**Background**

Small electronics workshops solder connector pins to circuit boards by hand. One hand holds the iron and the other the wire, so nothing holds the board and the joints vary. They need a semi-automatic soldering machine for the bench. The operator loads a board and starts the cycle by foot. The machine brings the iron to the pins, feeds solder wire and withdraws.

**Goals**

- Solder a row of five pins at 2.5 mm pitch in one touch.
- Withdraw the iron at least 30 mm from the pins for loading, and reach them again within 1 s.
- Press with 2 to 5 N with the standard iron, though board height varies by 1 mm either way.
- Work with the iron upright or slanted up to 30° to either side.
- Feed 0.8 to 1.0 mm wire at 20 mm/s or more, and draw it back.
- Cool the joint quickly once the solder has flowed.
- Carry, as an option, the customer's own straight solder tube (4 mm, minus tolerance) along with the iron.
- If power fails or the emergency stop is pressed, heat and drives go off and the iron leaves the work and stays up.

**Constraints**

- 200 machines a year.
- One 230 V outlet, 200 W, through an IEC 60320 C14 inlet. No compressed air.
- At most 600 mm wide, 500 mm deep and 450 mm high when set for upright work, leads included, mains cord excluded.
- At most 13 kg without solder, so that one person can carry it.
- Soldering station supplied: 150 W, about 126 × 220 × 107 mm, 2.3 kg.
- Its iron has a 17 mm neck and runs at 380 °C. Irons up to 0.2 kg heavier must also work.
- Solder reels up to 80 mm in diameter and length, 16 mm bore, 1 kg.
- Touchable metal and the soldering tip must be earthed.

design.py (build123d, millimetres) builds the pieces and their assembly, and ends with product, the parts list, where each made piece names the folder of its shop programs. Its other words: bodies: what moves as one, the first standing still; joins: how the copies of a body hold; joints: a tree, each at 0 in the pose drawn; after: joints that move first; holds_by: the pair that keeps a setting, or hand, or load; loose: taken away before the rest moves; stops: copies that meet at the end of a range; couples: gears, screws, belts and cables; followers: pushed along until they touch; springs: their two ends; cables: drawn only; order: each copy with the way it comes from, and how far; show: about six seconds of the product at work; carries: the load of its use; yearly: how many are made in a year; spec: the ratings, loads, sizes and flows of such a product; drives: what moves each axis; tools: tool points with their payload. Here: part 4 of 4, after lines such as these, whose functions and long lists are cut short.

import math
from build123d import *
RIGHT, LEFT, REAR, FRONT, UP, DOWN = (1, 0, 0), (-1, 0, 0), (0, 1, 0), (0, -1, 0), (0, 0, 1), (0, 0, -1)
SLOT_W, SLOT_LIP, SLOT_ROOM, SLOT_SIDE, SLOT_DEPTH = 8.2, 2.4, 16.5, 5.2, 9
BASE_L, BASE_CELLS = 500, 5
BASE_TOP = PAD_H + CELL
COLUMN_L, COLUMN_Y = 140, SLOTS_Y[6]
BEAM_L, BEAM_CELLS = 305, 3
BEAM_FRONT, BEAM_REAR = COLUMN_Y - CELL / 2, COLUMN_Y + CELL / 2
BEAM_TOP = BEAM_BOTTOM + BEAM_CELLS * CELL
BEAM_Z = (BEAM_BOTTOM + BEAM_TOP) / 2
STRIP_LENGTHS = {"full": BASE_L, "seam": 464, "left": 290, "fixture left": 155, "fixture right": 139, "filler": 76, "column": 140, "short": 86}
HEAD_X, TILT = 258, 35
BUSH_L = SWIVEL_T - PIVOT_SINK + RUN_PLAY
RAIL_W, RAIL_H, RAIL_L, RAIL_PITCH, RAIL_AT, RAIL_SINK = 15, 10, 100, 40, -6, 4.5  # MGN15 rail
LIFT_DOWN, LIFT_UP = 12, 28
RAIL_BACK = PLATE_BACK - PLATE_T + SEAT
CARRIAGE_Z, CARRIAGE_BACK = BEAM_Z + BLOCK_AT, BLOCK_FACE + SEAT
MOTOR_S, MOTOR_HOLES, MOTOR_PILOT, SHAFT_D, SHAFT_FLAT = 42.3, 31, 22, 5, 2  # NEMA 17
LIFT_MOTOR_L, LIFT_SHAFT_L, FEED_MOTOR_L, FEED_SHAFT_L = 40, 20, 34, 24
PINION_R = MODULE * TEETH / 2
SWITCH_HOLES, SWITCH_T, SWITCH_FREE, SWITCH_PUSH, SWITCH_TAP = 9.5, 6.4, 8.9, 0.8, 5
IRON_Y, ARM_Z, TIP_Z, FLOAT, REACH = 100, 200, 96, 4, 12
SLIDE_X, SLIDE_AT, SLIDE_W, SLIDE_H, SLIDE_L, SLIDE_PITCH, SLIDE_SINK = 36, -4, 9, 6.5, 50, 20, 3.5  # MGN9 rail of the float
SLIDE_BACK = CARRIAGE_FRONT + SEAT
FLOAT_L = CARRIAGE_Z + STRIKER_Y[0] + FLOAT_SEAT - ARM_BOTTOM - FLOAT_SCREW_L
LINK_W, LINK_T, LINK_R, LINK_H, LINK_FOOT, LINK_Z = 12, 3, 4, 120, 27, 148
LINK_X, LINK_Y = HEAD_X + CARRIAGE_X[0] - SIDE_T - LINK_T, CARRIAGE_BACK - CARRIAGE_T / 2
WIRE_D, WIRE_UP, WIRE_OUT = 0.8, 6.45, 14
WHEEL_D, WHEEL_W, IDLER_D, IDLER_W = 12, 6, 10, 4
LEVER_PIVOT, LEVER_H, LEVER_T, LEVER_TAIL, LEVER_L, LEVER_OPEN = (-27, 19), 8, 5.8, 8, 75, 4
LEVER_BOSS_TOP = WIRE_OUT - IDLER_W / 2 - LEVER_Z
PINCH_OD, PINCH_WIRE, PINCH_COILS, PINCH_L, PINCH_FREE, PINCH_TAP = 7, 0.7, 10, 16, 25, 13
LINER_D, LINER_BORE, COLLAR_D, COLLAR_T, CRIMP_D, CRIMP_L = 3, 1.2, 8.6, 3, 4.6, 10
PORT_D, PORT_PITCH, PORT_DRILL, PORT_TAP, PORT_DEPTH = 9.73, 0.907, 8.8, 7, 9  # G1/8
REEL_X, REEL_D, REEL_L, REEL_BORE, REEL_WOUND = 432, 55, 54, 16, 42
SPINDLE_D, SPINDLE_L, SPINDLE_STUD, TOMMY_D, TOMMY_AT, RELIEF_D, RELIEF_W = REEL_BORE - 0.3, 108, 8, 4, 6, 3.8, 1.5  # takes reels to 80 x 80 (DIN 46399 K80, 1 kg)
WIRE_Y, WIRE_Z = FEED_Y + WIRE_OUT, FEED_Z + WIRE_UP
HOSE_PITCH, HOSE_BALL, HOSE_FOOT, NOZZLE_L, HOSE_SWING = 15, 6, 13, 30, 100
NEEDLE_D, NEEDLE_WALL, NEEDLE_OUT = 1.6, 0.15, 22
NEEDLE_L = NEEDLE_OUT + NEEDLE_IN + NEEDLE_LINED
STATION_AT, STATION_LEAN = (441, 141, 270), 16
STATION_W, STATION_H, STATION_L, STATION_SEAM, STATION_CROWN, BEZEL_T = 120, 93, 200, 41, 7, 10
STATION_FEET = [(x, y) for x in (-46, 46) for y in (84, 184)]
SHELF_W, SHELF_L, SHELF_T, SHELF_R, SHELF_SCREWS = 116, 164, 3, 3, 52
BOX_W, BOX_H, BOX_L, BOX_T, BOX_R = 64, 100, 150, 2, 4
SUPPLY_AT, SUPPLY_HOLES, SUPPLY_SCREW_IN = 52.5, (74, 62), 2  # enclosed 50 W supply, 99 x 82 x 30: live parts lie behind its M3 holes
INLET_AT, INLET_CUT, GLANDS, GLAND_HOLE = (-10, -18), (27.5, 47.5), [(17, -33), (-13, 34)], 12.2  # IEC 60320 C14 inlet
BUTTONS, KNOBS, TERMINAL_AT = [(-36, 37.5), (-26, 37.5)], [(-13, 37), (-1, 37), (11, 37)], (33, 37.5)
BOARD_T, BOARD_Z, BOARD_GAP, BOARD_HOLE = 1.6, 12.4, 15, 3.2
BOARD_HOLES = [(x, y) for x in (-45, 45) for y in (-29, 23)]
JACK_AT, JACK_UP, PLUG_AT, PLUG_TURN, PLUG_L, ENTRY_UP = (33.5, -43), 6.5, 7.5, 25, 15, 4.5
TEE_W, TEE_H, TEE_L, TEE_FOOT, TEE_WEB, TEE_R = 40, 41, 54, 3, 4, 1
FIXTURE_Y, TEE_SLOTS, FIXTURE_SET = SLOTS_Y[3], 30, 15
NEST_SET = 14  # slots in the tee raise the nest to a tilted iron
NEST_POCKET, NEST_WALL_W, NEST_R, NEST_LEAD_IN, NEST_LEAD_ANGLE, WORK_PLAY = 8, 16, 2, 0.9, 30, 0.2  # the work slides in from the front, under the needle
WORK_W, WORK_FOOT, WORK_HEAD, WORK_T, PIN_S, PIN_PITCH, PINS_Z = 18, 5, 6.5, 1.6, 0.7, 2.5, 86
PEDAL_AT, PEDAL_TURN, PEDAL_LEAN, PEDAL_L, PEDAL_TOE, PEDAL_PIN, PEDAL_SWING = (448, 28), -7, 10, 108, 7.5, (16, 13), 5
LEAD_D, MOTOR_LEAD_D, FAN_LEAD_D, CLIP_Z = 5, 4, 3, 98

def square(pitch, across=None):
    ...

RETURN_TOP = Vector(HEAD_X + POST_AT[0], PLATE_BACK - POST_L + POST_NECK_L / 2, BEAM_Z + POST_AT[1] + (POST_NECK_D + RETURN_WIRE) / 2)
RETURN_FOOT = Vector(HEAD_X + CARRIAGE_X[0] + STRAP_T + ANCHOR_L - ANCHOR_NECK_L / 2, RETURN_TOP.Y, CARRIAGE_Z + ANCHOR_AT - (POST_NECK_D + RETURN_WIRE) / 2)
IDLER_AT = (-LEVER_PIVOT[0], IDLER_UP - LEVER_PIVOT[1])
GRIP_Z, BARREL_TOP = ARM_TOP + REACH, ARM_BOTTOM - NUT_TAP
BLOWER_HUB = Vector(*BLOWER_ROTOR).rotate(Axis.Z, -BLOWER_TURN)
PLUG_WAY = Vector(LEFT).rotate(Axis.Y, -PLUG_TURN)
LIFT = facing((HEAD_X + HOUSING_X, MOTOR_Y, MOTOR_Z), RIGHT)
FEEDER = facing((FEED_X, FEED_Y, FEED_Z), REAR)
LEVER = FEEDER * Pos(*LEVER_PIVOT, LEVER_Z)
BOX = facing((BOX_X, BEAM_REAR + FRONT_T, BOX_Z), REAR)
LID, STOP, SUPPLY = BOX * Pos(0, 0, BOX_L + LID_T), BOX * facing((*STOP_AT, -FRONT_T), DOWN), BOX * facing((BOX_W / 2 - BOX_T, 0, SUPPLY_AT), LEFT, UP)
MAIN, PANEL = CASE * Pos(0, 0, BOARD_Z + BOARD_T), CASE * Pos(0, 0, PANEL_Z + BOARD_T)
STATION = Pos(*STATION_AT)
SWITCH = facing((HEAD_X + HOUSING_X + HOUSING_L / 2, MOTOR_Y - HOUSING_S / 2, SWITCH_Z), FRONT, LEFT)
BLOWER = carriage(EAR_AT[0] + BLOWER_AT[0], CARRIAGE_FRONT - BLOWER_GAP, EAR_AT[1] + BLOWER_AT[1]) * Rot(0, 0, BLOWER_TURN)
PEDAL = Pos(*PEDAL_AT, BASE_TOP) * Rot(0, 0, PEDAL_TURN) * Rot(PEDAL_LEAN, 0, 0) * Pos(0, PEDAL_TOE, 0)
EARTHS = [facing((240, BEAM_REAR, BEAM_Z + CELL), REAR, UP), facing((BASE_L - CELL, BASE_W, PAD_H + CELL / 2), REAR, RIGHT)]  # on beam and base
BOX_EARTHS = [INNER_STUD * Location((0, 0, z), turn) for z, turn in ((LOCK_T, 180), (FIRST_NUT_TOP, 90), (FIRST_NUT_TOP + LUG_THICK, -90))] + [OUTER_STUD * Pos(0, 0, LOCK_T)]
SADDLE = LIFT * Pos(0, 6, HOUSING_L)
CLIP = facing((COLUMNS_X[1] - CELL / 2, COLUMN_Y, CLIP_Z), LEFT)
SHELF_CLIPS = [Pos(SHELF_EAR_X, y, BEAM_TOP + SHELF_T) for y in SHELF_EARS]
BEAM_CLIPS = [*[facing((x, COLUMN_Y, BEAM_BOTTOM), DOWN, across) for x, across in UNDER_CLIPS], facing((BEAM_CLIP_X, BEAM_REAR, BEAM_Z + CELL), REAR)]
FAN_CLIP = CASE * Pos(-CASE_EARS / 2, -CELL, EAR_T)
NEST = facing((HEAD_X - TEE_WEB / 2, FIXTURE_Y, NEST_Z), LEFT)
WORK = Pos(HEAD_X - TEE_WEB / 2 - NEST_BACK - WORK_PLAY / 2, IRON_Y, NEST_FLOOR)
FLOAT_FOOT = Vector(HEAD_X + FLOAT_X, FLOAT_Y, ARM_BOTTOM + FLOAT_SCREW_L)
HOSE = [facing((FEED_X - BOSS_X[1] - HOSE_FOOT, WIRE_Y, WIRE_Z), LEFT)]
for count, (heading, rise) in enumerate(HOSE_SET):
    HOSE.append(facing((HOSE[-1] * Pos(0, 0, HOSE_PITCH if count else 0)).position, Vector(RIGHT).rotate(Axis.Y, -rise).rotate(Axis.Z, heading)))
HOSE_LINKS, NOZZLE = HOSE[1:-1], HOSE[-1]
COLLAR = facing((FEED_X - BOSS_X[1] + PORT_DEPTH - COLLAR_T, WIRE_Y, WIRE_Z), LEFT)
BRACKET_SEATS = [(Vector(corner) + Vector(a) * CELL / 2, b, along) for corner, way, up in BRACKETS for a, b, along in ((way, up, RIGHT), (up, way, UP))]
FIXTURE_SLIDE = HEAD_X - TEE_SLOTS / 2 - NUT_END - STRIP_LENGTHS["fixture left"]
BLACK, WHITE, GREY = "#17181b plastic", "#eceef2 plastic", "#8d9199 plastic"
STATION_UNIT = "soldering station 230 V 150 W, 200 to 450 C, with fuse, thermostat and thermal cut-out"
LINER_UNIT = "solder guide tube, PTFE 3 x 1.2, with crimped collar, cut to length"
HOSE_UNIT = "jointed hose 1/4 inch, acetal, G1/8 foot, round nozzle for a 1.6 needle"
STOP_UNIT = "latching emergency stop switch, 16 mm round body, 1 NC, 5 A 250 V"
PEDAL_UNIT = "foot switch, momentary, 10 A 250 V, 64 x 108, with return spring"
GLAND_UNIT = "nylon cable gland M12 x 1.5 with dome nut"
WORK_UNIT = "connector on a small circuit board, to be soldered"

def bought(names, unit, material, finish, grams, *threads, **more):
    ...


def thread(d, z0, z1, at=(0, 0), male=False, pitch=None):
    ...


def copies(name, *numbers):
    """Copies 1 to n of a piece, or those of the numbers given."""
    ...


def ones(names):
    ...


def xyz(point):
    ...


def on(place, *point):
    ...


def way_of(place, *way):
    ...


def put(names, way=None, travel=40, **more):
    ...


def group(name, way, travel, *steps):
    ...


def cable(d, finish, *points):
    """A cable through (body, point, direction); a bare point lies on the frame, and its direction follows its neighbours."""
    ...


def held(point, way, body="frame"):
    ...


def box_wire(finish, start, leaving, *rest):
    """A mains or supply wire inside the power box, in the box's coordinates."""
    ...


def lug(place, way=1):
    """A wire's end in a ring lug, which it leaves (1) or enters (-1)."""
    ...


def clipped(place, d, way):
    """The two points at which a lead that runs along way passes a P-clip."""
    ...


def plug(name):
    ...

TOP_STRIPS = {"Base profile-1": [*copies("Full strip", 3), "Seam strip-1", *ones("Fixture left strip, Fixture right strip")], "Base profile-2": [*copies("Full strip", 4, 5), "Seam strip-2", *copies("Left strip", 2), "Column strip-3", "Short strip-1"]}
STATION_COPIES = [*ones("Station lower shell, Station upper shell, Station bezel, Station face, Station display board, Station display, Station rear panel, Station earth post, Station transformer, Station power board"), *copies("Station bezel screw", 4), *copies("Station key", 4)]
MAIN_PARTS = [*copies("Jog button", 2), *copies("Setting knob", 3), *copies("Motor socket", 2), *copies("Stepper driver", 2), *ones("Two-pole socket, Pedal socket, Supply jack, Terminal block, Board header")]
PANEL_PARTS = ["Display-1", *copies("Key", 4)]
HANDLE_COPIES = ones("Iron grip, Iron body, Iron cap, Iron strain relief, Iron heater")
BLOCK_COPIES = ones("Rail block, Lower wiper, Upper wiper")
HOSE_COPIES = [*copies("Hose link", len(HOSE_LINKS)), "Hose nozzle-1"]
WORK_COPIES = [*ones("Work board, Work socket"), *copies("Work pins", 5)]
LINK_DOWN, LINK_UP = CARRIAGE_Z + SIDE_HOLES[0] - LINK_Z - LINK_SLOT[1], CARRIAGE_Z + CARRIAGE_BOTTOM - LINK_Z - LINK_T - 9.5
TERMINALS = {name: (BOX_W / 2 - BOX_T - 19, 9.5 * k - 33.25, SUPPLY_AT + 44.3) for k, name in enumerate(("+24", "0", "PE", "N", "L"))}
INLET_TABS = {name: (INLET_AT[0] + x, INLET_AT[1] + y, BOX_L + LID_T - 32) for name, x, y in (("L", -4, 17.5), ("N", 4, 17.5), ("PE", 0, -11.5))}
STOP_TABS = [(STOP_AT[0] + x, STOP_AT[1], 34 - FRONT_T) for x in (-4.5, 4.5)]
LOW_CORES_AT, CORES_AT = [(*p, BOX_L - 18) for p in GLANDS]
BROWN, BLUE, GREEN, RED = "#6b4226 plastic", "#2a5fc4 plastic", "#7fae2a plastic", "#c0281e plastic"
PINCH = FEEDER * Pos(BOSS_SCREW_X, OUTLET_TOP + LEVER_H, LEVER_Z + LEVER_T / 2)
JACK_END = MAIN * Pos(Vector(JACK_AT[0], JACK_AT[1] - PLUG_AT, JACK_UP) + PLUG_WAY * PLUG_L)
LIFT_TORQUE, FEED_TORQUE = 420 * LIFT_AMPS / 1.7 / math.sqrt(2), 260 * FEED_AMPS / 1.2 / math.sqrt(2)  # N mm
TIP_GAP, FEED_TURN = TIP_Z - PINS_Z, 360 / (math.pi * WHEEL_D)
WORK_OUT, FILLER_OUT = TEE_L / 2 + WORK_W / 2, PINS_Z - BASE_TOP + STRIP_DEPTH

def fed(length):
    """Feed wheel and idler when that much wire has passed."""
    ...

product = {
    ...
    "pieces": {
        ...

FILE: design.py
        **bought("Hose foot", HOSE_UNIT, "acetal", "#f06a1e plastic", 2.5, thread(PORT_D, 0, 1 - PORT_TAP, male=True, pitch=PORT_PITCH)),
        **bought("Hose link", HOSE_UNIT, "acetal", "#1424d8 plastic", 1.4), **bought("Hose nozzle", HOSE_UNIT, "acetal", "#f06a1e plastic", 2),
        **bought("Liner", LINER_UNIT, "PTFE", WHITE, 6, flexible=True), **bought("Liner collar", LINER_UNIT, "brass", "brass", 2.2),
        **bought("Reel", "reel of solder wire 0.8, 250 g", "tin", "tin", 260, prop=True),
        **bought("Station lower shell", STATION_UNIT, "aluminium", "#202227 paint", 210, *[thread(4, BEAM_TOP + SHELF_T - STATION_AT[2], BEAM_TOP + SHELF_T - STATION_AT[2] + 6.5, p) for p in STATION_FEET]),
        **bought("Station upper shell", STATION_UNIT, "aluminium", "#202227 paint", 220), **bought("Station bezel", STATION_UNIT, "abs", "#6f7c90 plastic", 50),
        **bought("Station bezel screw", STATION_UNIT, "steel", "blackened steel", 0.3), **bought("Station face", STATION_UNIT, "pc", "#dfe3ea plastic", 10),
        **bought("Station display board", STATION_UNIT, "FR4", "green", 25), **bought("Station display", STATION_UNIT, "pc", "#b3141c plastic", 5),
        **bought("Station key", STATION_UNIT, "abs", WHITE, 0.5), **bought("Station rear panel", STATION_UNIT, "aluminium", "#202227 paint", 80),
        **bought("Station earth post", STATION_UNIT, "brass", "brass", 6), **bought("Station transformer", STATION_UNIT, "laminated steel", "blackened steel", 1550),
        **bought("Station power board", STATION_UNIT, "FR4", "green", 130),
        **bought("Supply", "enclosed power supply 24 V 50 W, 2.2 A, 99 x 82 x 30", "aluminium", "aluminium", 230, *[thread(3, 0, SUPPLY_SCREW_IN, p) for p in square(*SUPPLY_HOLES)]),
        **bought("Mains inlet", "IEC appliance inlet with switch and fuse T2A, C14, 10 A, snap-in, 2 mm", "pa6", BLACK, 28),

        **bought("Gland", GLAND_UNIT, "pa6", BLACK, 4, thread(12, 0, -7, male=True, pitch=1.5)), **bought("Gland nut", "locknut M12 x 1.5 for a cable gland, nylon", "pa6", BLACK, 1, thread(12, 0, 4, pitch=1.5)),
        **bought("Stop button body", STOP_UNIT, "pa6", BLACK, 10, thread(16, 0, -10, male=True, pitch=1)), **bought("Stop button head", STOP_UNIT, "pa6", RED, 6),
        **bought("Stop button nut", "fixing ring M16 x 1 for a panel button", "pa6", GREY, 1.5, thread(16, 0, 4, pitch=1)),
        **bought("Case base", "controller case 145 x 90 x 40, ABS V0, base with M3 inserts", "abs", WHITE, 42, *[thread(3, BOARD_Z, BOARD_Z - 6, p) for p in BOARD_HOLES]),
        **bought("Case cover", "controller case 145 x 90 x 40, ABS V0, cover", "abs", WHITE, 45),
        **bought("Board standoff", "brass board pillar M3 x 15, male and female", "brass", "brass", 3, thread(3, 0, -6, male=True), thread(3, BOARD_GAP, BOARD_GAP - 7)),
        **bought("Jog button", "tactile switch 6 x 6 x 13, pins on 6.5 x 4.5, 1.6 N", "pbt", BLACK, 0.4),
        **bought("Setting knob", "trimmer potentiometer type 3386P, 10k linear, with knob", "pbt", "#e8501e plastic", 1.5),
        **bought("Terminal block", "screw terminal strip for a board, type MKDS 1,5, 6 ways at 5.0, 10 A", "pa66", "#2fae6e plastic", 7),
        **bought("Motor socket", "JST XH socket and plug, 4 poles, lying, 3 A", "pa66", WHITE, 1), **bought("Two-pole socket", "JST XH socket and plug, 2 poles, lying, 3 A", "pa66", WHITE, 0.6),
        **bought("Pedal socket", "JST XH socket and plug, 3 poles, lying, 3 A", "pa66", WHITE, 0.8), **bought("Supply jack", "DC socket 5.5 x 2.1 for a board, 5 A, with angled plug", "pbt", BLACK, 6),
        **bought("Stepper driver", "stepper driver module A4988, 2 A, with heat sink", "FR4", "green", 3),
        **bought("Board header", "stacking pin header and socket 2.54, 8 poles, 15 high", "pbt", BLACK, 1.5),
        **bought("Display", "LED display, four digits of 14 mm, common cathode", "pc", "#26282e plastic", 8), **bought("Key", "tactile switch 6 x 6 with round cap 8, 1.6 N", "abs", "#c9ced8 plastic", 0.5),
        **bought("Work board", WORK_UNIT, "FR4", "#d9d9b0 plastic", 0.5, prop=True), **bought("Work socket", WORK_UNIT, "pa66", WHITE, 2.2, prop=True), **bought("Work pins", WORK_UNIT, "brass", "tin", 0.05, prop=True),
        **bought("Pedal base", PEDAL_UNIT, "abs", "#dccfc9 plastic", 90), **bought("Pedal treadle", PEDAL_UNIT, "abs", "#dccfc9 plastic", 32), **bought("Pedal pin", PEDAL_UNIT, "steel", "zinc steel", 6),
        **bought("Lead coil", "rubber-sheathed pedal lead 2 x 0.25 mm2, one turn of its coil", "rubber", GREY, 15),
        **bought("Cable tie", "cable tie 2.5 x 100, nylon, 80 N", "pa66", WHITE, 0.3, flexible=True),
        **bought("Cable saddle", "self-adhesive cable saddle 12 x 12", "pa6", BLACK, 0.3),
        **bought("Cable clip", "nylon P-clip for a 5 mm lead, M4", "pa6", WHITE, 0.6, flexible=True), **bought("Beam clip", "nylon P-clip for a 4 mm lead, 15 wide, M4", "pa6", BLACK, 0.8, flexible=True),
        **bought("Blower lead clip", "nylon P-clip for a 3 mm lead, M4", "pa6", WHITE, 0.5, flexible=True),
    },
    "bodies": {
        "frame": [],
        "head": [*ones("Swivel plate, Rail plate, Rail, Stop plate, Stop screw, Stop locknut, Spring post, Post screw, Gear housing, Lift motor, Home switch, Cable saddle, Return spring"), *copies("Dowel", 3), *copies("Plate screw", 4),
                 *copies("Rail screw", 2), *copies("Stop plate screw", 2), *copies("Lift motor bolt", 4), *copies("Lift motor screw", 4), *copies("Housing screw", 2), *copies("Switch screw", 2)],
        "pinion": ones("Lift rotor, Pinion, Pinion set screw"),
        "plunger": ones("Home plunger"),
        "carriage": [*BLOCK_COPIES, *ones("Carriage plate, Carriage screw, Striker, Striker screw, Rack, Rack screw, Rack sunk screw, Side plate, Side plate screw, Spring strap, Strap screw, Anchor post, Anchor screw"),
                     *ones("Blower spacer, Blower, Blower screw, Arm spacer, Float rail, Float spring"), *copies("Carriage sunk screw", 2), *copies("Link screw", 2), *copies("Spacer screw", 2), *copies("Float rail screw", 2)],
        "arm": [*ones("Float block, Iron arm, Float stop screw, Float set screw, Iron cotter, Key screw"), *copies("Arm screw", 4)],
        "tube holder": ones("Slotted link, Hanger, Hanger thumb screw, Tube clamp, Clamp washer, Clamp screw, Tube set screw"),
        "iron": [*HANDLE_COPIES, *ones("Barrel nut, Barrel guard, Barrel, Tip")],
        "impeller": ones("Impeller"),
        "feed wheel": ones("Feed rotor, Feed wheel, Wheel set screw"),
        "lever": ones("Pinch lever, Lever grip, Idler inner ring, Idler screw"),
        "idler": ones("Idler outer ring"),
        "reel": ones("Reel"),
        "hose": [*HOSE_COPIES, *ones("Liner collar, Liner, Needle")],
        "treadle": ones("Pedal treadle"),
        "stop button": ones("Stop button head"),
        "fixture bolts": [*copies("Fixture screw", 2), *copies("Fixture nut", 2)],
        "fixture": ones("Fixture tee"),
        "nest": [*ones("Fixture nest, Fixture jaw"), *copies("Jaw screw", 2), *copies("Jaw washer", 2), *copies("Jaw nut", 2)],
        "work": WORK_COPIES,
        "left filler": ["Filler strip-1"],
        "right filler": ["Filler strip-2"],
    },
    # The fixed screws of head, carriage and feeder and the set screws of pinion and wheel go in with thread-locking compound, which no join names
    "joins": [
        *[[strip, base, "snap"] for base, strips in TOP_STRIPS.items() for strip in strips], ["Full strip-6", "Base profile-1", "snap"], *[[f"Column strip-{k}", f"Column-{k}", "snap"] for k in (1, 2)],
        *[[f"Foot pad-{k + 1}", f"Base profile-{1 + (k % 3 == 2)}", "glue"] for k in range(6)], *[[cap, "Beam-1", "press"] for cap in copies("End cap", 2)],
        *[[dowel, "Swivel plate-1", "press"] for dowel in copies("Dowel", 2)], ["Dowel-3", "Rail plate-1", "press"], *[["Needle-1", seat, "press"] for seat in ones("Hose nozzle, Liner")],
        *[[a, b, "snap"] for a, b in zip(HOSE_COPIES[1:], HOSE_COPIES)], ["Mains inlet-1", "Box lid-1", "snap"], *[[stud, "Box lid-1", "press"] for stud in ones("Earth stud, Lid earth stud")],
        *[[part, "Main board-1", "solder"] for part in MAIN_PARTS], *[[part, "Panel board-1", "solder"] for part in PANEL_PARTS], ["Face plate-1", "Case cover-1", "glue"], ["Cable saddle-1", "Gear housing-1", "glue"],
        ["Barrel guard-1", "Barrel nut-1", "tie"], ["Lead coil-1", "Base profile-2", "rests"], *[["Cable tie-1", coil, "tie"] for coil in copies("Lead coil", 2, 3)],
        ["Pedal base-1", "Base profile-1", "rests"], ["Pedal base-1", "Lead coil-3", "rests"],
    ],
    # With work in the fixture the tip lands 2 above the lift's lower stop, and the float takes up the rest.
    # To solder at a slant, the iron is let down in its arm and the nest is raised: at 35 degrees the pins lie 145.3 from the pivot and 83.3 aside, and the tip reaches 147.
    # The fixture slides that far once the two filler strips are prised out of its slot.
    "joints": [
        {"name": "tilt", "type": "hinge", "on": "frame", "moves": "head", "at": [HEAD_X, BEAM_FRONT - BUSH_L / 2, BEAM_Z], "axis": REAR, "range": [-TILT, TILT], "after": {"hose": HOSE_SWING}, "holds_by": ["Tilt washer-1", "Swivel plate-1"]},
        {"name": "lift", "type": "slide", "on": "head", "moves": "carriage", "at": [HEAD_X, RAIL_BACK - RAIL_H / 2, CARRIAGE_Z], "axis": UP, "range": [-LIFT_DOWN, LIFT_UP]},
        {"name": "pinion", "type": "hinge", "on": "head", "moves": "pinion", "at": on(LIFT, 0, 0, 0), "axis": RIGHT},
        {"name": "home", "type": "slide", "on": "head", "moves": "plunger", "at": on(SWITCH, -2.5, SWITCH_FREE - 2, SWITCH_T / 2), "axis": UP, "range": [0, 1]},
        {"name": "float", "type": "slide", "on": "carriage", "moves": "arm", "at": [HEAD_X + SLIDE_X, SLIDE_BACK - SLIDE_H / 2, ARM_Z], "axis": UP, "range": [0, FLOAT]},
        {"name": "reach", "type": "slide", "on": "arm", "moves": "iron", "at": [HEAD_X, IRON_Y, ARM_Z], "axis": UP, "range": [-REACH, 0], "after": {"lift": LIFT_UP}, "holds_by": ["Iron cotter-1", "Iron grip-1"]},
        {"name": "tube holder", "type": "slide", "on": "carriage", "moves": "tube holder", "at": [LINK_X + LINK_T / 2, LINK_Y, CARRIAGE_Z], "axis": UP, "range": [LINK_DOWN, LINK_UP], "holds_by": ["Link screw-1", "Slotted link-1"]},
        {"name": "blower", "type": "hinge", "on": "carriage", "moves": "impeller", "at": on(BLOWER, BLOWER_HUB.X, BLOWER_HUB.Y, 6), "axis": FRONT},
        {"name": "feed", "type": "hinge", "on": "frame", "moves": "feed wheel", "at": on(FEEDER, 0, 0, 0), "axis": FRONT},
        {"name": "pinch", "type": "hinge", "on": "frame", "moves": "lever", "at": on(LEVER, 0, 0, LEVER_T / 2), "axis": REAR, "range": [0, LEVER_OPEN]},
        {"name": "idler", "type": "hinge", "on": "lever", "moves": "idler", "at": on(LEVER, *IDLER_AT, LEVER_BOSS_TOP + IDLER_W / 2), "axis": REAR},
        {"name": "reel", "type": "hinge", "on": "frame", "moves": "reel", "at": [REEL_X, WIRE_Y, BEAM_Z], "axis": FRONT},
        {"name": "hose", "type": "hinge", "on": "frame", "moves": "hose", "at": on(HOSE[0], 0, 0, 0), "axis": LEFT, "range": [0, HOSE_SWING], "holds_by": ["Hose foot-1", "Hose link-1"]},
        {"name": "pedal", "type": "hinge", "on": "frame", "moves": "treadle", "at": on(PEDAL, 0, *PEDAL_PIN), "axis": way_of(PEDAL, -1, 0, 0), "range": [0, PEDAL_SWING], "holds_by": ["Pedal base-1", "Pedal treadle-1"]},
        {"name": "stop", "type": "slide", "on": "frame", "moves": "stop button", "at": on(STOP, 0, 0, 2), "axis": REAR, "range": [0, 4]},
        {"name": "fixture along", "type": "slide", "on": "frame", "moves": "fixture bolts", "at": [HEAD_X, FIXTURE_Y, BASE_TOP - SLOT_LIP], "axis": RIGHT, "range": [-FIXTURE_SLIDE, FIXTURE_SLIDE], "holds_by": ["Fixture nut-1", "Base profile-1"]},
        {"name": "fixture across", "type": "slide", "on": "fixture bolts", "moves": "fixture", "at": [HEAD_X, FIXTURE_Y, BASE_TOP + TEE_FOOT / 2], "axis": REAR, "range": [-FIXTURE_SET, FIXTURE_SET], "holds_by": ["Fixture screw-1", "Fixture tee-1"]},
        {"name": "fixture height", "type": "slide", "on": "fixture", "moves": "nest", "at": on(NEST, 0, 0, 0), "axis": UP, "range": [0, NEST_SET], "after": {"lift": LIFT_UP, "hose": HOSE_SWING}, "holds_by": ["Jaw washer-1", "Fixture tee-1"]},
        {"name": "work", "type": "slide", "on": "nest", "moves": "work", "at": on(WORK, -WORK_FOOT / 2, 0, NEST_POCKET / 2), "axis": FRONT, "range": [0, WORK_OUT], "loose": True},
        *[{"name": name, "type": "slide", "on": "frame", "moves": name, "at": [HEAD_X + side * STRIP_LENGTHS["filler"], FIXTURE_Y, BASE_TOP - SLOT_LIP], "axis": UP, "range": [0, FILLER_OUT], "loose": True}
          for name, side in (("left filler", -1), ("right filler", 1))],
    ],
    "stops": [
        *[{"joint": "tilt", "at": side * TILT, "between": ["Swivel plate-1", "Tilt screw-1"]} for side in (-1, 1)],
        {"joint": "lift", "at": -LIFT_DOWN, "between": ["Rack-1", "Stop screw-1"]}, {"joint": "lift", "at": LIFT_UP, "between": ["Carriage plate-1", "Gear housing-1"]},
        *[{"joint": "float", "at": at, "between": ["Float stop screw-1", "Arm spacer-1"]} for at in (0, FLOAT)],
        {"joint": "reach", "at": -REACH, "between": ["Iron grip-1", "Iron arm-1"]}, {"joint": "reach", "at": 0, "between": ["Barrel nut-1", "Iron arm-1"]},
        {"joint": "tube holder", "at": LINK_DOWN, "between": ["Slotted link-1", "Link screw-1"]}, {"joint": "tube holder", "at": LINK_UP, "between": ["Hanger thumb screw-1", "Carriage plate-1"]},
        *[{"joint": "pinch", "at": at, "between": ["Pinch lever-1", "Feeder body-1"]} for at in (0, LEVER_OPEN)],
        {"joint": "pedal", "at": PEDAL_SWING, "between": ["Pedal treadle-1", "Pedal base-1"]},
        {"joint": "fixture along", "at": -FIXTURE_SLIDE, "between": ["Fixture nut-1", "Fixture left strip-1"]}, {"joint": "fixture along", "at": FIXTURE_SLIDE, "between": ["Fixture nut-2", "Fixture right strip-1"]},
        *[{"joint": "fixture across", "at": side * FIXTURE_SET, "between": ["Fixture tee-1", "Fixture screw-1"]} for side in (-1, 1)],
        *[{"joint": "fixture height", "at": at, "between": ["Jaw screw-1", "Fixture tee-1"]} for at in (0, NEST_SET)],
    ],
    "couples": [{"follows": "pinion", "drive": "lift", "ratio": -math.degrees(1 / PINION_R), "between": ["Pinion-1", "Rack-1"]}],
    "followers": [{"joint": "home", "between": ["Home plunger-1", "Striker-1"], "toward": -1}],
    "springs": [
        {"copy": "Float spring-1", "from": ["carriage", xyz(FLOAT_FOOT + (0, 0, FLOAT_L))], "to": ["arm", xyz(FLOAT_FOOT)]},
        {"copy": "Return spring-1", "from": ["head", xyz(RETURN_TOP)], "to": ["carriage", xyz(RETURN_FOOT)]},
        {"copy": "Pinch spring-1", "from": ["frame", on(PINCH, 0, PINCH_L, 0)], "to": ["lever", on(PINCH, 0, 0, 0)]},
    ],
    # Peak is a stepper's holding torque at the microstep current of its driver, rated is 70% of that; the lift's force is torque over the pinion's radius.
    "drives": [
        {"joint": "lift", "by": ["Lift motor-1", "Lift rotor-1"], "rated": round(0.7 * LIFT_TORQUE / PINION_R), "peak": round(LIFT_TORQUE / PINION_R), "speed": 60, "brake": False},
        {"joint": "feed", "by": ["Feed motor-1", "Feed rotor-1"], "rated": round(0.7 * FEED_TORQUE / 1000, 2), "peak": round(FEED_TORQUE / 1000, 2), "speed": round(27 * FEED_TURN), "brake": False},
        {"joint": "blower", "by": ["Blower-1", "Impeller-1"], "rated": 0.002, "peak": 0.004, "speed": 27000, "brake": False},
    ],
    "tools": [{"on": "Tip-1", "at": [HEAD_X, IRON_Y, TIP_Z], "payload_kg": 0.2}],
    "carries": [{"on": ["Reel spindle-1"], "newtons": 10}],
    # Mains 230 V 1 A: inlet with fuse and switch, then the stop button, then the supply and the station; the stop button cuts drives and heater.
    # When it is released the controller starts anew: resistors keep both drivers disabled until a key starts the homing, and the pedal counts only after that.
    # Earth: inlet to the stud inside the box's lid, on to the supply and the station; the lid's outer stud to the base; the station's post bonds the tip to the beam.
    # 24 V 2.2 A: supply to the main board's jack (fuse 2 A). 5 V 0.5 A: converter on the main board, for processor, display, keys and knobs.
    # Lift motor: A4988 driver set to a crest of 1.4 A, socket "lift". Feed motor: A4988 driver set to a crest of 1.2 A, socket "feed". No brakes or encoders.
    # Each driver has its heat sink and its own enable line, and rests between cycles: the return spring holds the lift on its upper stop.
    # Blower 0.1 A: MOSFET, socket "blower". Pedal, at 24 V: optocoupler, socket "pedal". Home switch: its closed contact, optocoupler, terminal ways 1 and 2.
    # Iron, 150 W heater and sensor: the station's six-pin socket.
    # The leads to head and carriage hang free up to their first clip, in loops that are long enough for the whole tilt and lift.
    "cables": [
        cable(LEAD_D, "black rubber", held((HEAD_X, IRON_Y, GRIP_Z + 92), UP, "iron"), held((HEAD_X, IRON_Y + 1, GRIP_Z + 113), (0, 1, 8), "iron"), held((HEAD_X, 119, 350), REAR), (HEAD_X + 1, 148, 334), (264, 180, 316),
              (278, 208, 306), held((290, 230, 300), (2, 4, -1)), held((307, 241, 294), (3, 0, -1)), held((326, 221, 285), (0, -4, -1)), held((345, 201, 276), (4, 0, -1)),
              *[p for place in SHELF_CLIPS for p in clipped(place, LEAD_D, REAR)], (374, 334, 263), (407, 348, 251), (442, 376, 252), (433, 392, 276),
              held(on(STATION, -25, STATION_L + 28, 20), FRONT), held(on(STATION, -25, STATION_L + 8, 20), FRONT)),
        cable(2.2, "black rubber", held(on(STATION, -54, STATION_L + 9, STATION_SEAM + 4), LEFT), (335, 326, 314), (280, 279, 300), (246, 228, 292), held(on(EARTHS[0], 17, 0, 3), DOWN)),
        cable(MOTOR_LEAD_D, "black rubber", held(on(LIFT, 0, MOTOR_S / 2 + 1.2, 3.5 - LIFT_MOTOR_L), (2, 2, 1), "head"), ("head", (248, 163, 314)), ("head", (290, 181, 308)), (302, 203, 294), (290, 218, 276), *clipped(BEAM_CLIPS[3], MOTOR_LEAD_D, DOWN),
              (285, 216, 204), (304, 224, 180), (355, 223, 171), *clipped(BEAM_CLIPS[0], MOTOR_LEAD_D, FRONT), (384, 168, 157), (397, 162, 159), plug("lift")),
        cable(MOTOR_LEAD_D, "black rubber", held(on(FEEDER, 0, -MOTOR_S / 2 - 1.2, 3.5 - FEED_MOTOR_L), DOWN), (346, 221, 188), (382, 223, 174), *clipped(BEAM_CLIPS[1], MOTOR_LEAD_D, FRONT), (402, 170, 158), (415, 163, 159), plug("feed")),
        cable(FAN_LEAD_D, "black rubber", held(on(BLOWER, -26 * math.cos(1), 26 * math.sin(1), 3), UP, "carriage"), ("carriage", (322, 132, 200)), ("carriage", (323, 140, 222)), (330, 148, 243), (336, 164, 239), (339, 172, 214),
              *clipped(FAN_CLIP, FAN_LEAD_D, DOWN), (353, 171, 168), (374, 163, 159), plug("blower")),
        *[cable(1.2, RED, held(on(SWITCH, x, -9.3, SWITCH_T / 2), UP, "head"), ("head", (298, 135 - 2 * k, 296 + 2 * k)), *[held(on(SADDLE, along, 1.4 * k - 0.7, 2.8), REAR, "head") for along in (-5, 5)],
                (307 + 2 * k, 206, 284), (316 + 2 * k, 232, 264), (338, 243 - 2 * k, 259), (358 - 2 * k, 230, 259), (368 - k, 215 - 2 * k, 264),
                held((384, 212 - 2 * k, 268), RIGHT), held((425, 208 - 2 * k, 268), RIGHT), (451 - 3 * k, 190, 268), held((467.5 - 5 * k, 167, 268), FRONT),
                held(on(MAIN, TERMINAL_AT[0] + 12.5 - 5 * k, TERMINAL_AT[1] + 2, ENTRY_UP), DOWN)) for k, x in enumerate((-8, 8))],
        cable(2.2, GREEN, lug(BOX_EARTHS[3]), (462, 359, 193), (470, 320, 162), (486, 228, 152), (497, 216, 100), (505, 216, 48), (505, 245, 20), held((505, 294, 19), REAR), held((496, 303, 19), LEFT), held(on(EARTHS[1], 17, 0, 3), LEFT)),
        cable(LEAD_D, GREY, held(on(PEDAL, -14, PEDAL_L - 20, 7), way_of(PEDAL, 0, 1, 0)), held(on(PEDAL, -14, PEDAL_L + 4, 7), way_of(PEDAL, 0, 1, 0)), (445, 178, 60), held((433, 208, 51.5), REAR)),
        cable(LEAD_D, GREY, held((406, 219, 51.5), (1, -1, 0)), (430, 204, 60), (456, 204, 72), *clipped(CLIP, LEAD_D, UP), (461, 197, 130), (442, 172, 152), plug("pedal")),
        cable(MOTOR_LEAD_D, RED, held(on(BOX, *LOW_CORES_AT), REAR), held(on(LID, *GLANDS[0], 22), REAR), (487, 406, 168), (476, 396, 149), (453, 280, 164), (435, 222, 170), *clipped(BEAM_CLIPS[2], MOTOR_LEAD_D, FRONT),
              held((434, 178, 170), FRONT), held(JACK_END.position, way_of(MAIN, *-PLUG_WAY))),
        cable(6, "black rubber", held(on(BOX, *CORES_AT), REAR), held(on(LID, *GLANDS[1], 22), REAR), (504, 422, 266), held(on(STATION, 35, STATION_L + 50, 20), FRONT), held(on(STATION, 35, STATION_L + 8, 20), FRONT)),
        # The wires in the power box lie in loops, and both cords slide in their eased glands: lid and supply come out far enough to be wired
        box_wire(BROWN, INLET_TABS["L"], DOWN, (-22, -10, 104), (-25, -36, 92), (-25, -22, 74), (-25, 14, 74), (-24, 27, 59), (-18, 12, 45), STOP_TABS[0], DOWN),
        box_wire(BROWN, STOP_TABS[1], UP, (-12, 16, 47), (-13, 38, 62), (-5, 38, 98), (2, 30, 120), (9, 12, 120), TERMINALS["L"], DOWN),
        box_wire(BLUE, INLET_TABS["N"], DOWN, (-11, -5, 92), (-13, -16, 72), (-13, -29, 88), (-6, -21, 107), (6, -8, 112), TERMINALS["N"], DOWN),
        cable(1.8, GREEN, held(on(BOX, *INLET_TABS["PE"]), FRONT), *[on(BOX, *p) for p in ((-15, -25, 109), (-24, -8, 110), (-25, 13, 124), (-20, 17, 143))], lug(BOX_EARTHS[0], -1)),
        cable(1.8, GREEN, held(on(BOX, *TERMINALS["PE"]), REAR), *[on(BOX, *p) for p in ((17, -8, 111), (24, 14, 110), (24, 36, 112), (24, 36, 127), (24, 4, 127), (17, -13, 134))], lug(BOX_EARTHS[1], -1)),
        cable(1.8, GREEN, held(on(BOX, *CORES_AT), FRONT), *[on(BOX, *p) for p in ((-21, 38, 114), (-26, 41, 96), (-16, 43, 84), (-5, 44, 96), (3, 44, 118), (11, 44, 135))], lug(BOX_EARTHS[2], -1)),
        *[box_wire(finish, CORES_AT, DOWN, (-11 + 2 * k, 30 - 2 * k, 112), (-11 + 2 * k, 22 - 9 * k, 98), (-2, 6 - 10 * k, 95), TERMINALS[name], RIGHT) for k, (name, finish) in enumerate((("L", BROWN), ("N", BLUE)))],
        *[box_wire(finish, LOW_CORES_AT, DOWN, TERMINALS[name], DOWN) for name, finish in (("+24", RED), ("0", BLACK))],
        # Solder wire: from the reel through the guides into the liner, and out of the needle
        cable(WIRE_D, "tin", held((REEL_X, WIRE_Y, WIRE_Z), LEFT), held(on(COLLAR, 0, 0, CRIMP_L), LEFT)),
        cable(WIRE_D, "tin", *[held(on(NOZZLE, 0, 0, NOZZLE_L + NEEDLE_OUT + z), way_of(NOZZLE, 0, 0, 1), "hose") for z in (-NEEDLE_L, 2)]),
    ],
    "order": [
        put("Base profile"), put(["Base profile-2"], REAR), put(copies("Foot pad", 6), DOWN),
        put([*copies("Joining nut", 4), *copies("Bracket nut", 1, 3, 7, 9), *copies("Fixture nut", 2), "Earth nut-2"], RIGHT, BASE_L), put(copies("Joining plate", 2), UP), put(copies("Joining screw", 4), UP),
        put(copies("Column", 2), UP), put([*copies("Bracket nut", 2, 4, 6, 8, 10, 12), "Clip nut-1"], UP, COLUMN_L), put(copies("Corner bracket", 1, 2, 4, 5), UP),
        *[put([f"Bracket screw-{k}"], BRACKET_SEATS[k - 1][1], 15) for k in (1, 2, 3, 4, 7, 8, 9, 10)],
        put("Beam", UP), put([*copies("Bracket nut", 5, 11), *copies("Head nut", 3), *copies("Case nut", 4), *copies("Shelf nut", 2), *copies("Box nut", 3), *copies("Feeder nut", 2), *copies("Clip nut", 2, 3, 4, 5),
                              *ones("Spindle nut, Earth nut")], LEFT, BEAM_L),
        put(copies("Corner bracket", 3, 6), DOWN, 20), *[put([f"Bracket screw-{k}"], path=[xyz(Vector(BRACKET_SEATS[k - 1][1]) * 40), [0, -60, 0]]) for k in (5, 6, 11, 12)],
        put("End cap", LEFT), put(["End cap-2"], RIGHT), put([strip for strips in TOP_STRIPS.values() for strip in strips], UP, 10), put(["Full strip-6", *copies("Column strip", 2)], FRONT, 10),
        put("Cable clip", LEFT), put("Clip screw", LEFT), put(copies("Beam clip", 3), DOWN), put(copies("Clip screw", 2, 3, 4), DOWN), put(["Beam clip-4"], REAR), put(["Clip screw-5"], REAR),

        put("Swivel plate", FRONT), put("Pivot bush", FRONT), put("Pivot screw", FRONT), put(copies("Tilt washer", 2), FRONT), put(copies("Tilt screw", 2), FRONT), put(copies("Dowel", 2), FRONT),
        *group("rail plate", FRONT, 40, put("Rail plate"), put(["Dowel-3"], RIGHT)), put(copies("Plate screw", 4), FRONT),
        put(["Rail-1", *BLOCK_COPIES], FRONT), put("Rail screw", FRONT, aside={name: [0, 0, 10] for name in BLOCK_COPIES}), put(["Rail screw-2"], FRONT),
        put("Stop plate", DOWN), put(copies("Stop plate screw", 2), DOWN), *group("stop screw", DOWN, 30, put("Stop screw"), put("Stop locknut", UP)),
        *group("lift drive", RIGHT, 30, put("Gear housing"), put("Rack", LEFT),
               *group("lift motor", LEFT, 40, put([*ones("Lift motor, Lift rotor"), *copies("Lift motor bolt", 4)]), put("Pinion", RIGHT), put("Pinion set screw", REAR)), put(copies("Lift motor screw", 4), RIGHT)),
        put(copies("Housing screw", 2), RIGHT), put("Home switch, Home plunger", FRONT), put(copies("Switch screw", 2), FRONT), put("Cable saddle", RIGHT),
        put("Carriage plate", FRONT), put([*ones("Carriage screw, Rack sunk screw"), *copies("Carriage sunk screw", 2)], FRONT), put("Striker", FRONT), put("Striker screw, Rack screw", FRONT),
        put("Arm spacer", FRONT), put(copies("Spacer screw", 2), FRONT), put("Float rail, Float block", FRONT), put(copies("Float rail screw", 2), FRONT),
        *group("post", FRONT, 40, put("Post screw"), put("Spring post", REAR)),
        *group("side plate", LEFT, 40, put("Side plate"), put("Spring strap", RIGHT), put("Strap screw", LEFT), put("Anchor post", RIGHT), put("Anchor screw", RIGHT)), put("Side plate screw", LEFT), put("Return spring", FRONT, 5),
        *group("tube holder", LEFT, 40, put("Slotted link"), put("Hanger", DOWN), put("Hanger thumb screw", UP), put("Tube clamp", RIGHT), put("Clamp washer", LEFT), put("Clamp screw", LEFT), put("Tube set screw", UP)),
        put(copies("Link screw", 2), LEFT),

        put("Shelf", UP), put(copies("Shelf screw", 2), UP), put(copies("Cable clip", 2, 3), UP), put(copies("Shelf clip screw", 2), UP), put(STATION_COPIES, UP), put(copies("Station screw", 2), DOWN),
        *group("power box", REAR, 40, put("Box front"), put("Stop button body, Stop button head", FRONT), put("Stop button nut", REAR),
               put("Power box", REAR), put(copies("Box front screw", 4), FRONT), put("Supply", REAR, BOX_L), put(copies("Supply screw", 4), LEFT)),
        put(copies("Box screw", 3), REAR),
        *group("lid", REAR, 40, put("Box lid"), put("Earth stud", REAR), put("Lid earth stud", FRONT), put("Mains inlet", REAR), put(copies("Gland", 2), REAR), put(copies("Gland nut", 2), FRONT),
               *[put([name], FRONT) for name in ("Earth lock washer-1", "Earth terminal-1", "Earth stud nut-1", "Earth terminal-2", "Earth terminal-3", "Earth lock washer-2", "Earth stud nut-2")]),
        put(copies("Lid screw", 4), REAR), *[put([name], REAR) for name in ("Earth lock washer-3", "Earth terminal-4", "Earth stud nut-3")],
        put("Case base", FRONT), put(copies("Case screw", 3), FRONT), put("Blower lead clip", FRONT), put("Case clip screw", FRONT),
        *group("main board", FRONT, 40, put("Main board"), put(MAIN_PARTS, FRONT)), put(copies("Board standoff", 4), FRONT),
        *group("panel board", FRONT, 40, put("Panel board"), put(PANEL_PARTS, FRONT)), put(copies("Panel screw", 4), FRONT),
        put("Case cover", FRONT), put(copies("Cover screw", 4), FRONT), put("Face plate", FRONT),

        *group("feeder", REAR, 40, put("Feeder body"), put([*ones("Feed motor, Feed rotor"), *copies("Feed motor bolt", 4)], FRONT), put(copies("Feed motor screw", 4), REAR), put("Feed wheel", REAR), put("Wheel set screw", DOWN),
               put("Wire guide", RIGHT, 45), put("Outlet guide", LEFT, 45), put(copies("Guide set screw", 2), REAR), put("Pinch lever", UP), put("Lever pivot", REAR), put("Lever grip", REAR),
               put("Idler inner ring, Idler outer ring", REAR), put("Idler screw", REAR), put("Pinch spring", UP), put("Pinch screw", UP), put("Feeder guard", REAR), put(copies("Guard screw", 2), REAR),
               put(copies("Feeder screw", 2), REAR, 60), put(copies("Feeder standoff", 2), FRONT, 50)),
        put("Reel spindle", REAR), put("Reel collar", REAR, SPINDLE_L), put("Collar set screw", DOWN), put("Reel", REAR, SPINDLE_L), put("Drag washer", REAR), put(["Reel collar-2"], REAR), put("Reel screw", DOWN),

        *group("iron", FRONT, 40, put("Iron arm"), put(HANDLE_COPIES, UP, 120), put("Iron cotter", RIGHT), put("Key screw", RIGHT), put("Barrel, Tip", DOWN, 75), put("Barrel nut, Barrel guard", DOWN, 100)),
        put([*copies("Arm screw", 4), "Float stop screw-1"], FRONT), put("Float spring", DOWN, 25), put("Float set screw", DOWN, 15),
        put("Blower spacer", FRONT), put("Blower, Impeller", FRONT), put("Blower screw", FRONT),
        *group("hose", LEFT, 20, put("Hose foot"), *[put([name], way_of(place, 0, 0, 1), 12) for name, place in zip(HOSE_COPIES, HOSE[1:])], put("Liner collar", RIGHT, 20), put("Liner", in_place="threaded"),
               put("Needle", way_of(NOZZLE, 0, 0, 1), 20)),
        put(copies("Earth washer", 2), REAR, 10), put(copies("Frame earth terminal", 2), REAR, 10), put(copies("Frame earth screw", 2), REAR, 15),
        put("Fixture tee", FRONT, 60), put(copies("Fixture screw", 2), UP, 12), *group("nest", LEFT, 20, put("Fixture jaw"), put(copies("Jaw screw", 2), LEFT), put("Fixture nest", RIGHT)),
        put(copies("Jaw washer", 2), RIGHT, 10), put(copies("Jaw nut", 2), RIGHT, 10), put(copies("Filler strip", 2), UP, 10), put(WORK_COPIES, FRONT, 45),
        *[put([coil], UP, 30) for coil in copies("Lead coil", 3)], put("Cable tie", in_place="tied"), put("Pedal base, Pedal treadle, Pedal pin", UP, 30),
    ],
    "show": [
        {"move": {"lift": LIFT_UP}, "seconds": 0.6},
        {"move": {"pedal": PEDAL_SWING, **fed(3), "reel": 3 * FEED_TURN * WHEEL_D / REEL_WOUND}, "seconds": 0.3},
        {"move": {"pedal": 0, "lift": -TIP_GAP, "blower": 720}, "seconds": 0.8},
        {"move": {"lift": -TIP_GAP - 1.5, "float": 1.5, "blower": 900}, "seconds": 0.2},
        {"move": {**fed(20), "reel": 20 * FEED_TURN * WHEEL_D / REEL_WOUND, "blower": 1980}, "seconds": 1.2, "steady": True},
        {"move": {**fed(15), "blower": 2250}, "seconds": 0.3},
        {"move": {"lift": -TIP_GAP, "float": 0, "blower": 2430}, "seconds": 0.2},
        {"move": {"lift": LIFT_UP, "blower": 3240}, "seconds": 0.7},
        {"move": {"hose": HOSE_SWING}, "seconds": 0.6},
        {"move": {"tilt": TILT}, "seconds": 0.7},
        {"move": {"tilt": 0}, "seconds": 0.7},
        {"move": {"hose": 0}, "seconds": 0.6},
        {"move": {"lift": 0}, "seconds": 0.5},
    ],
    "spec": {"grams": 10000, "volts": 230, "watts": 200, "hot": {"Tip-1": 380}},
}
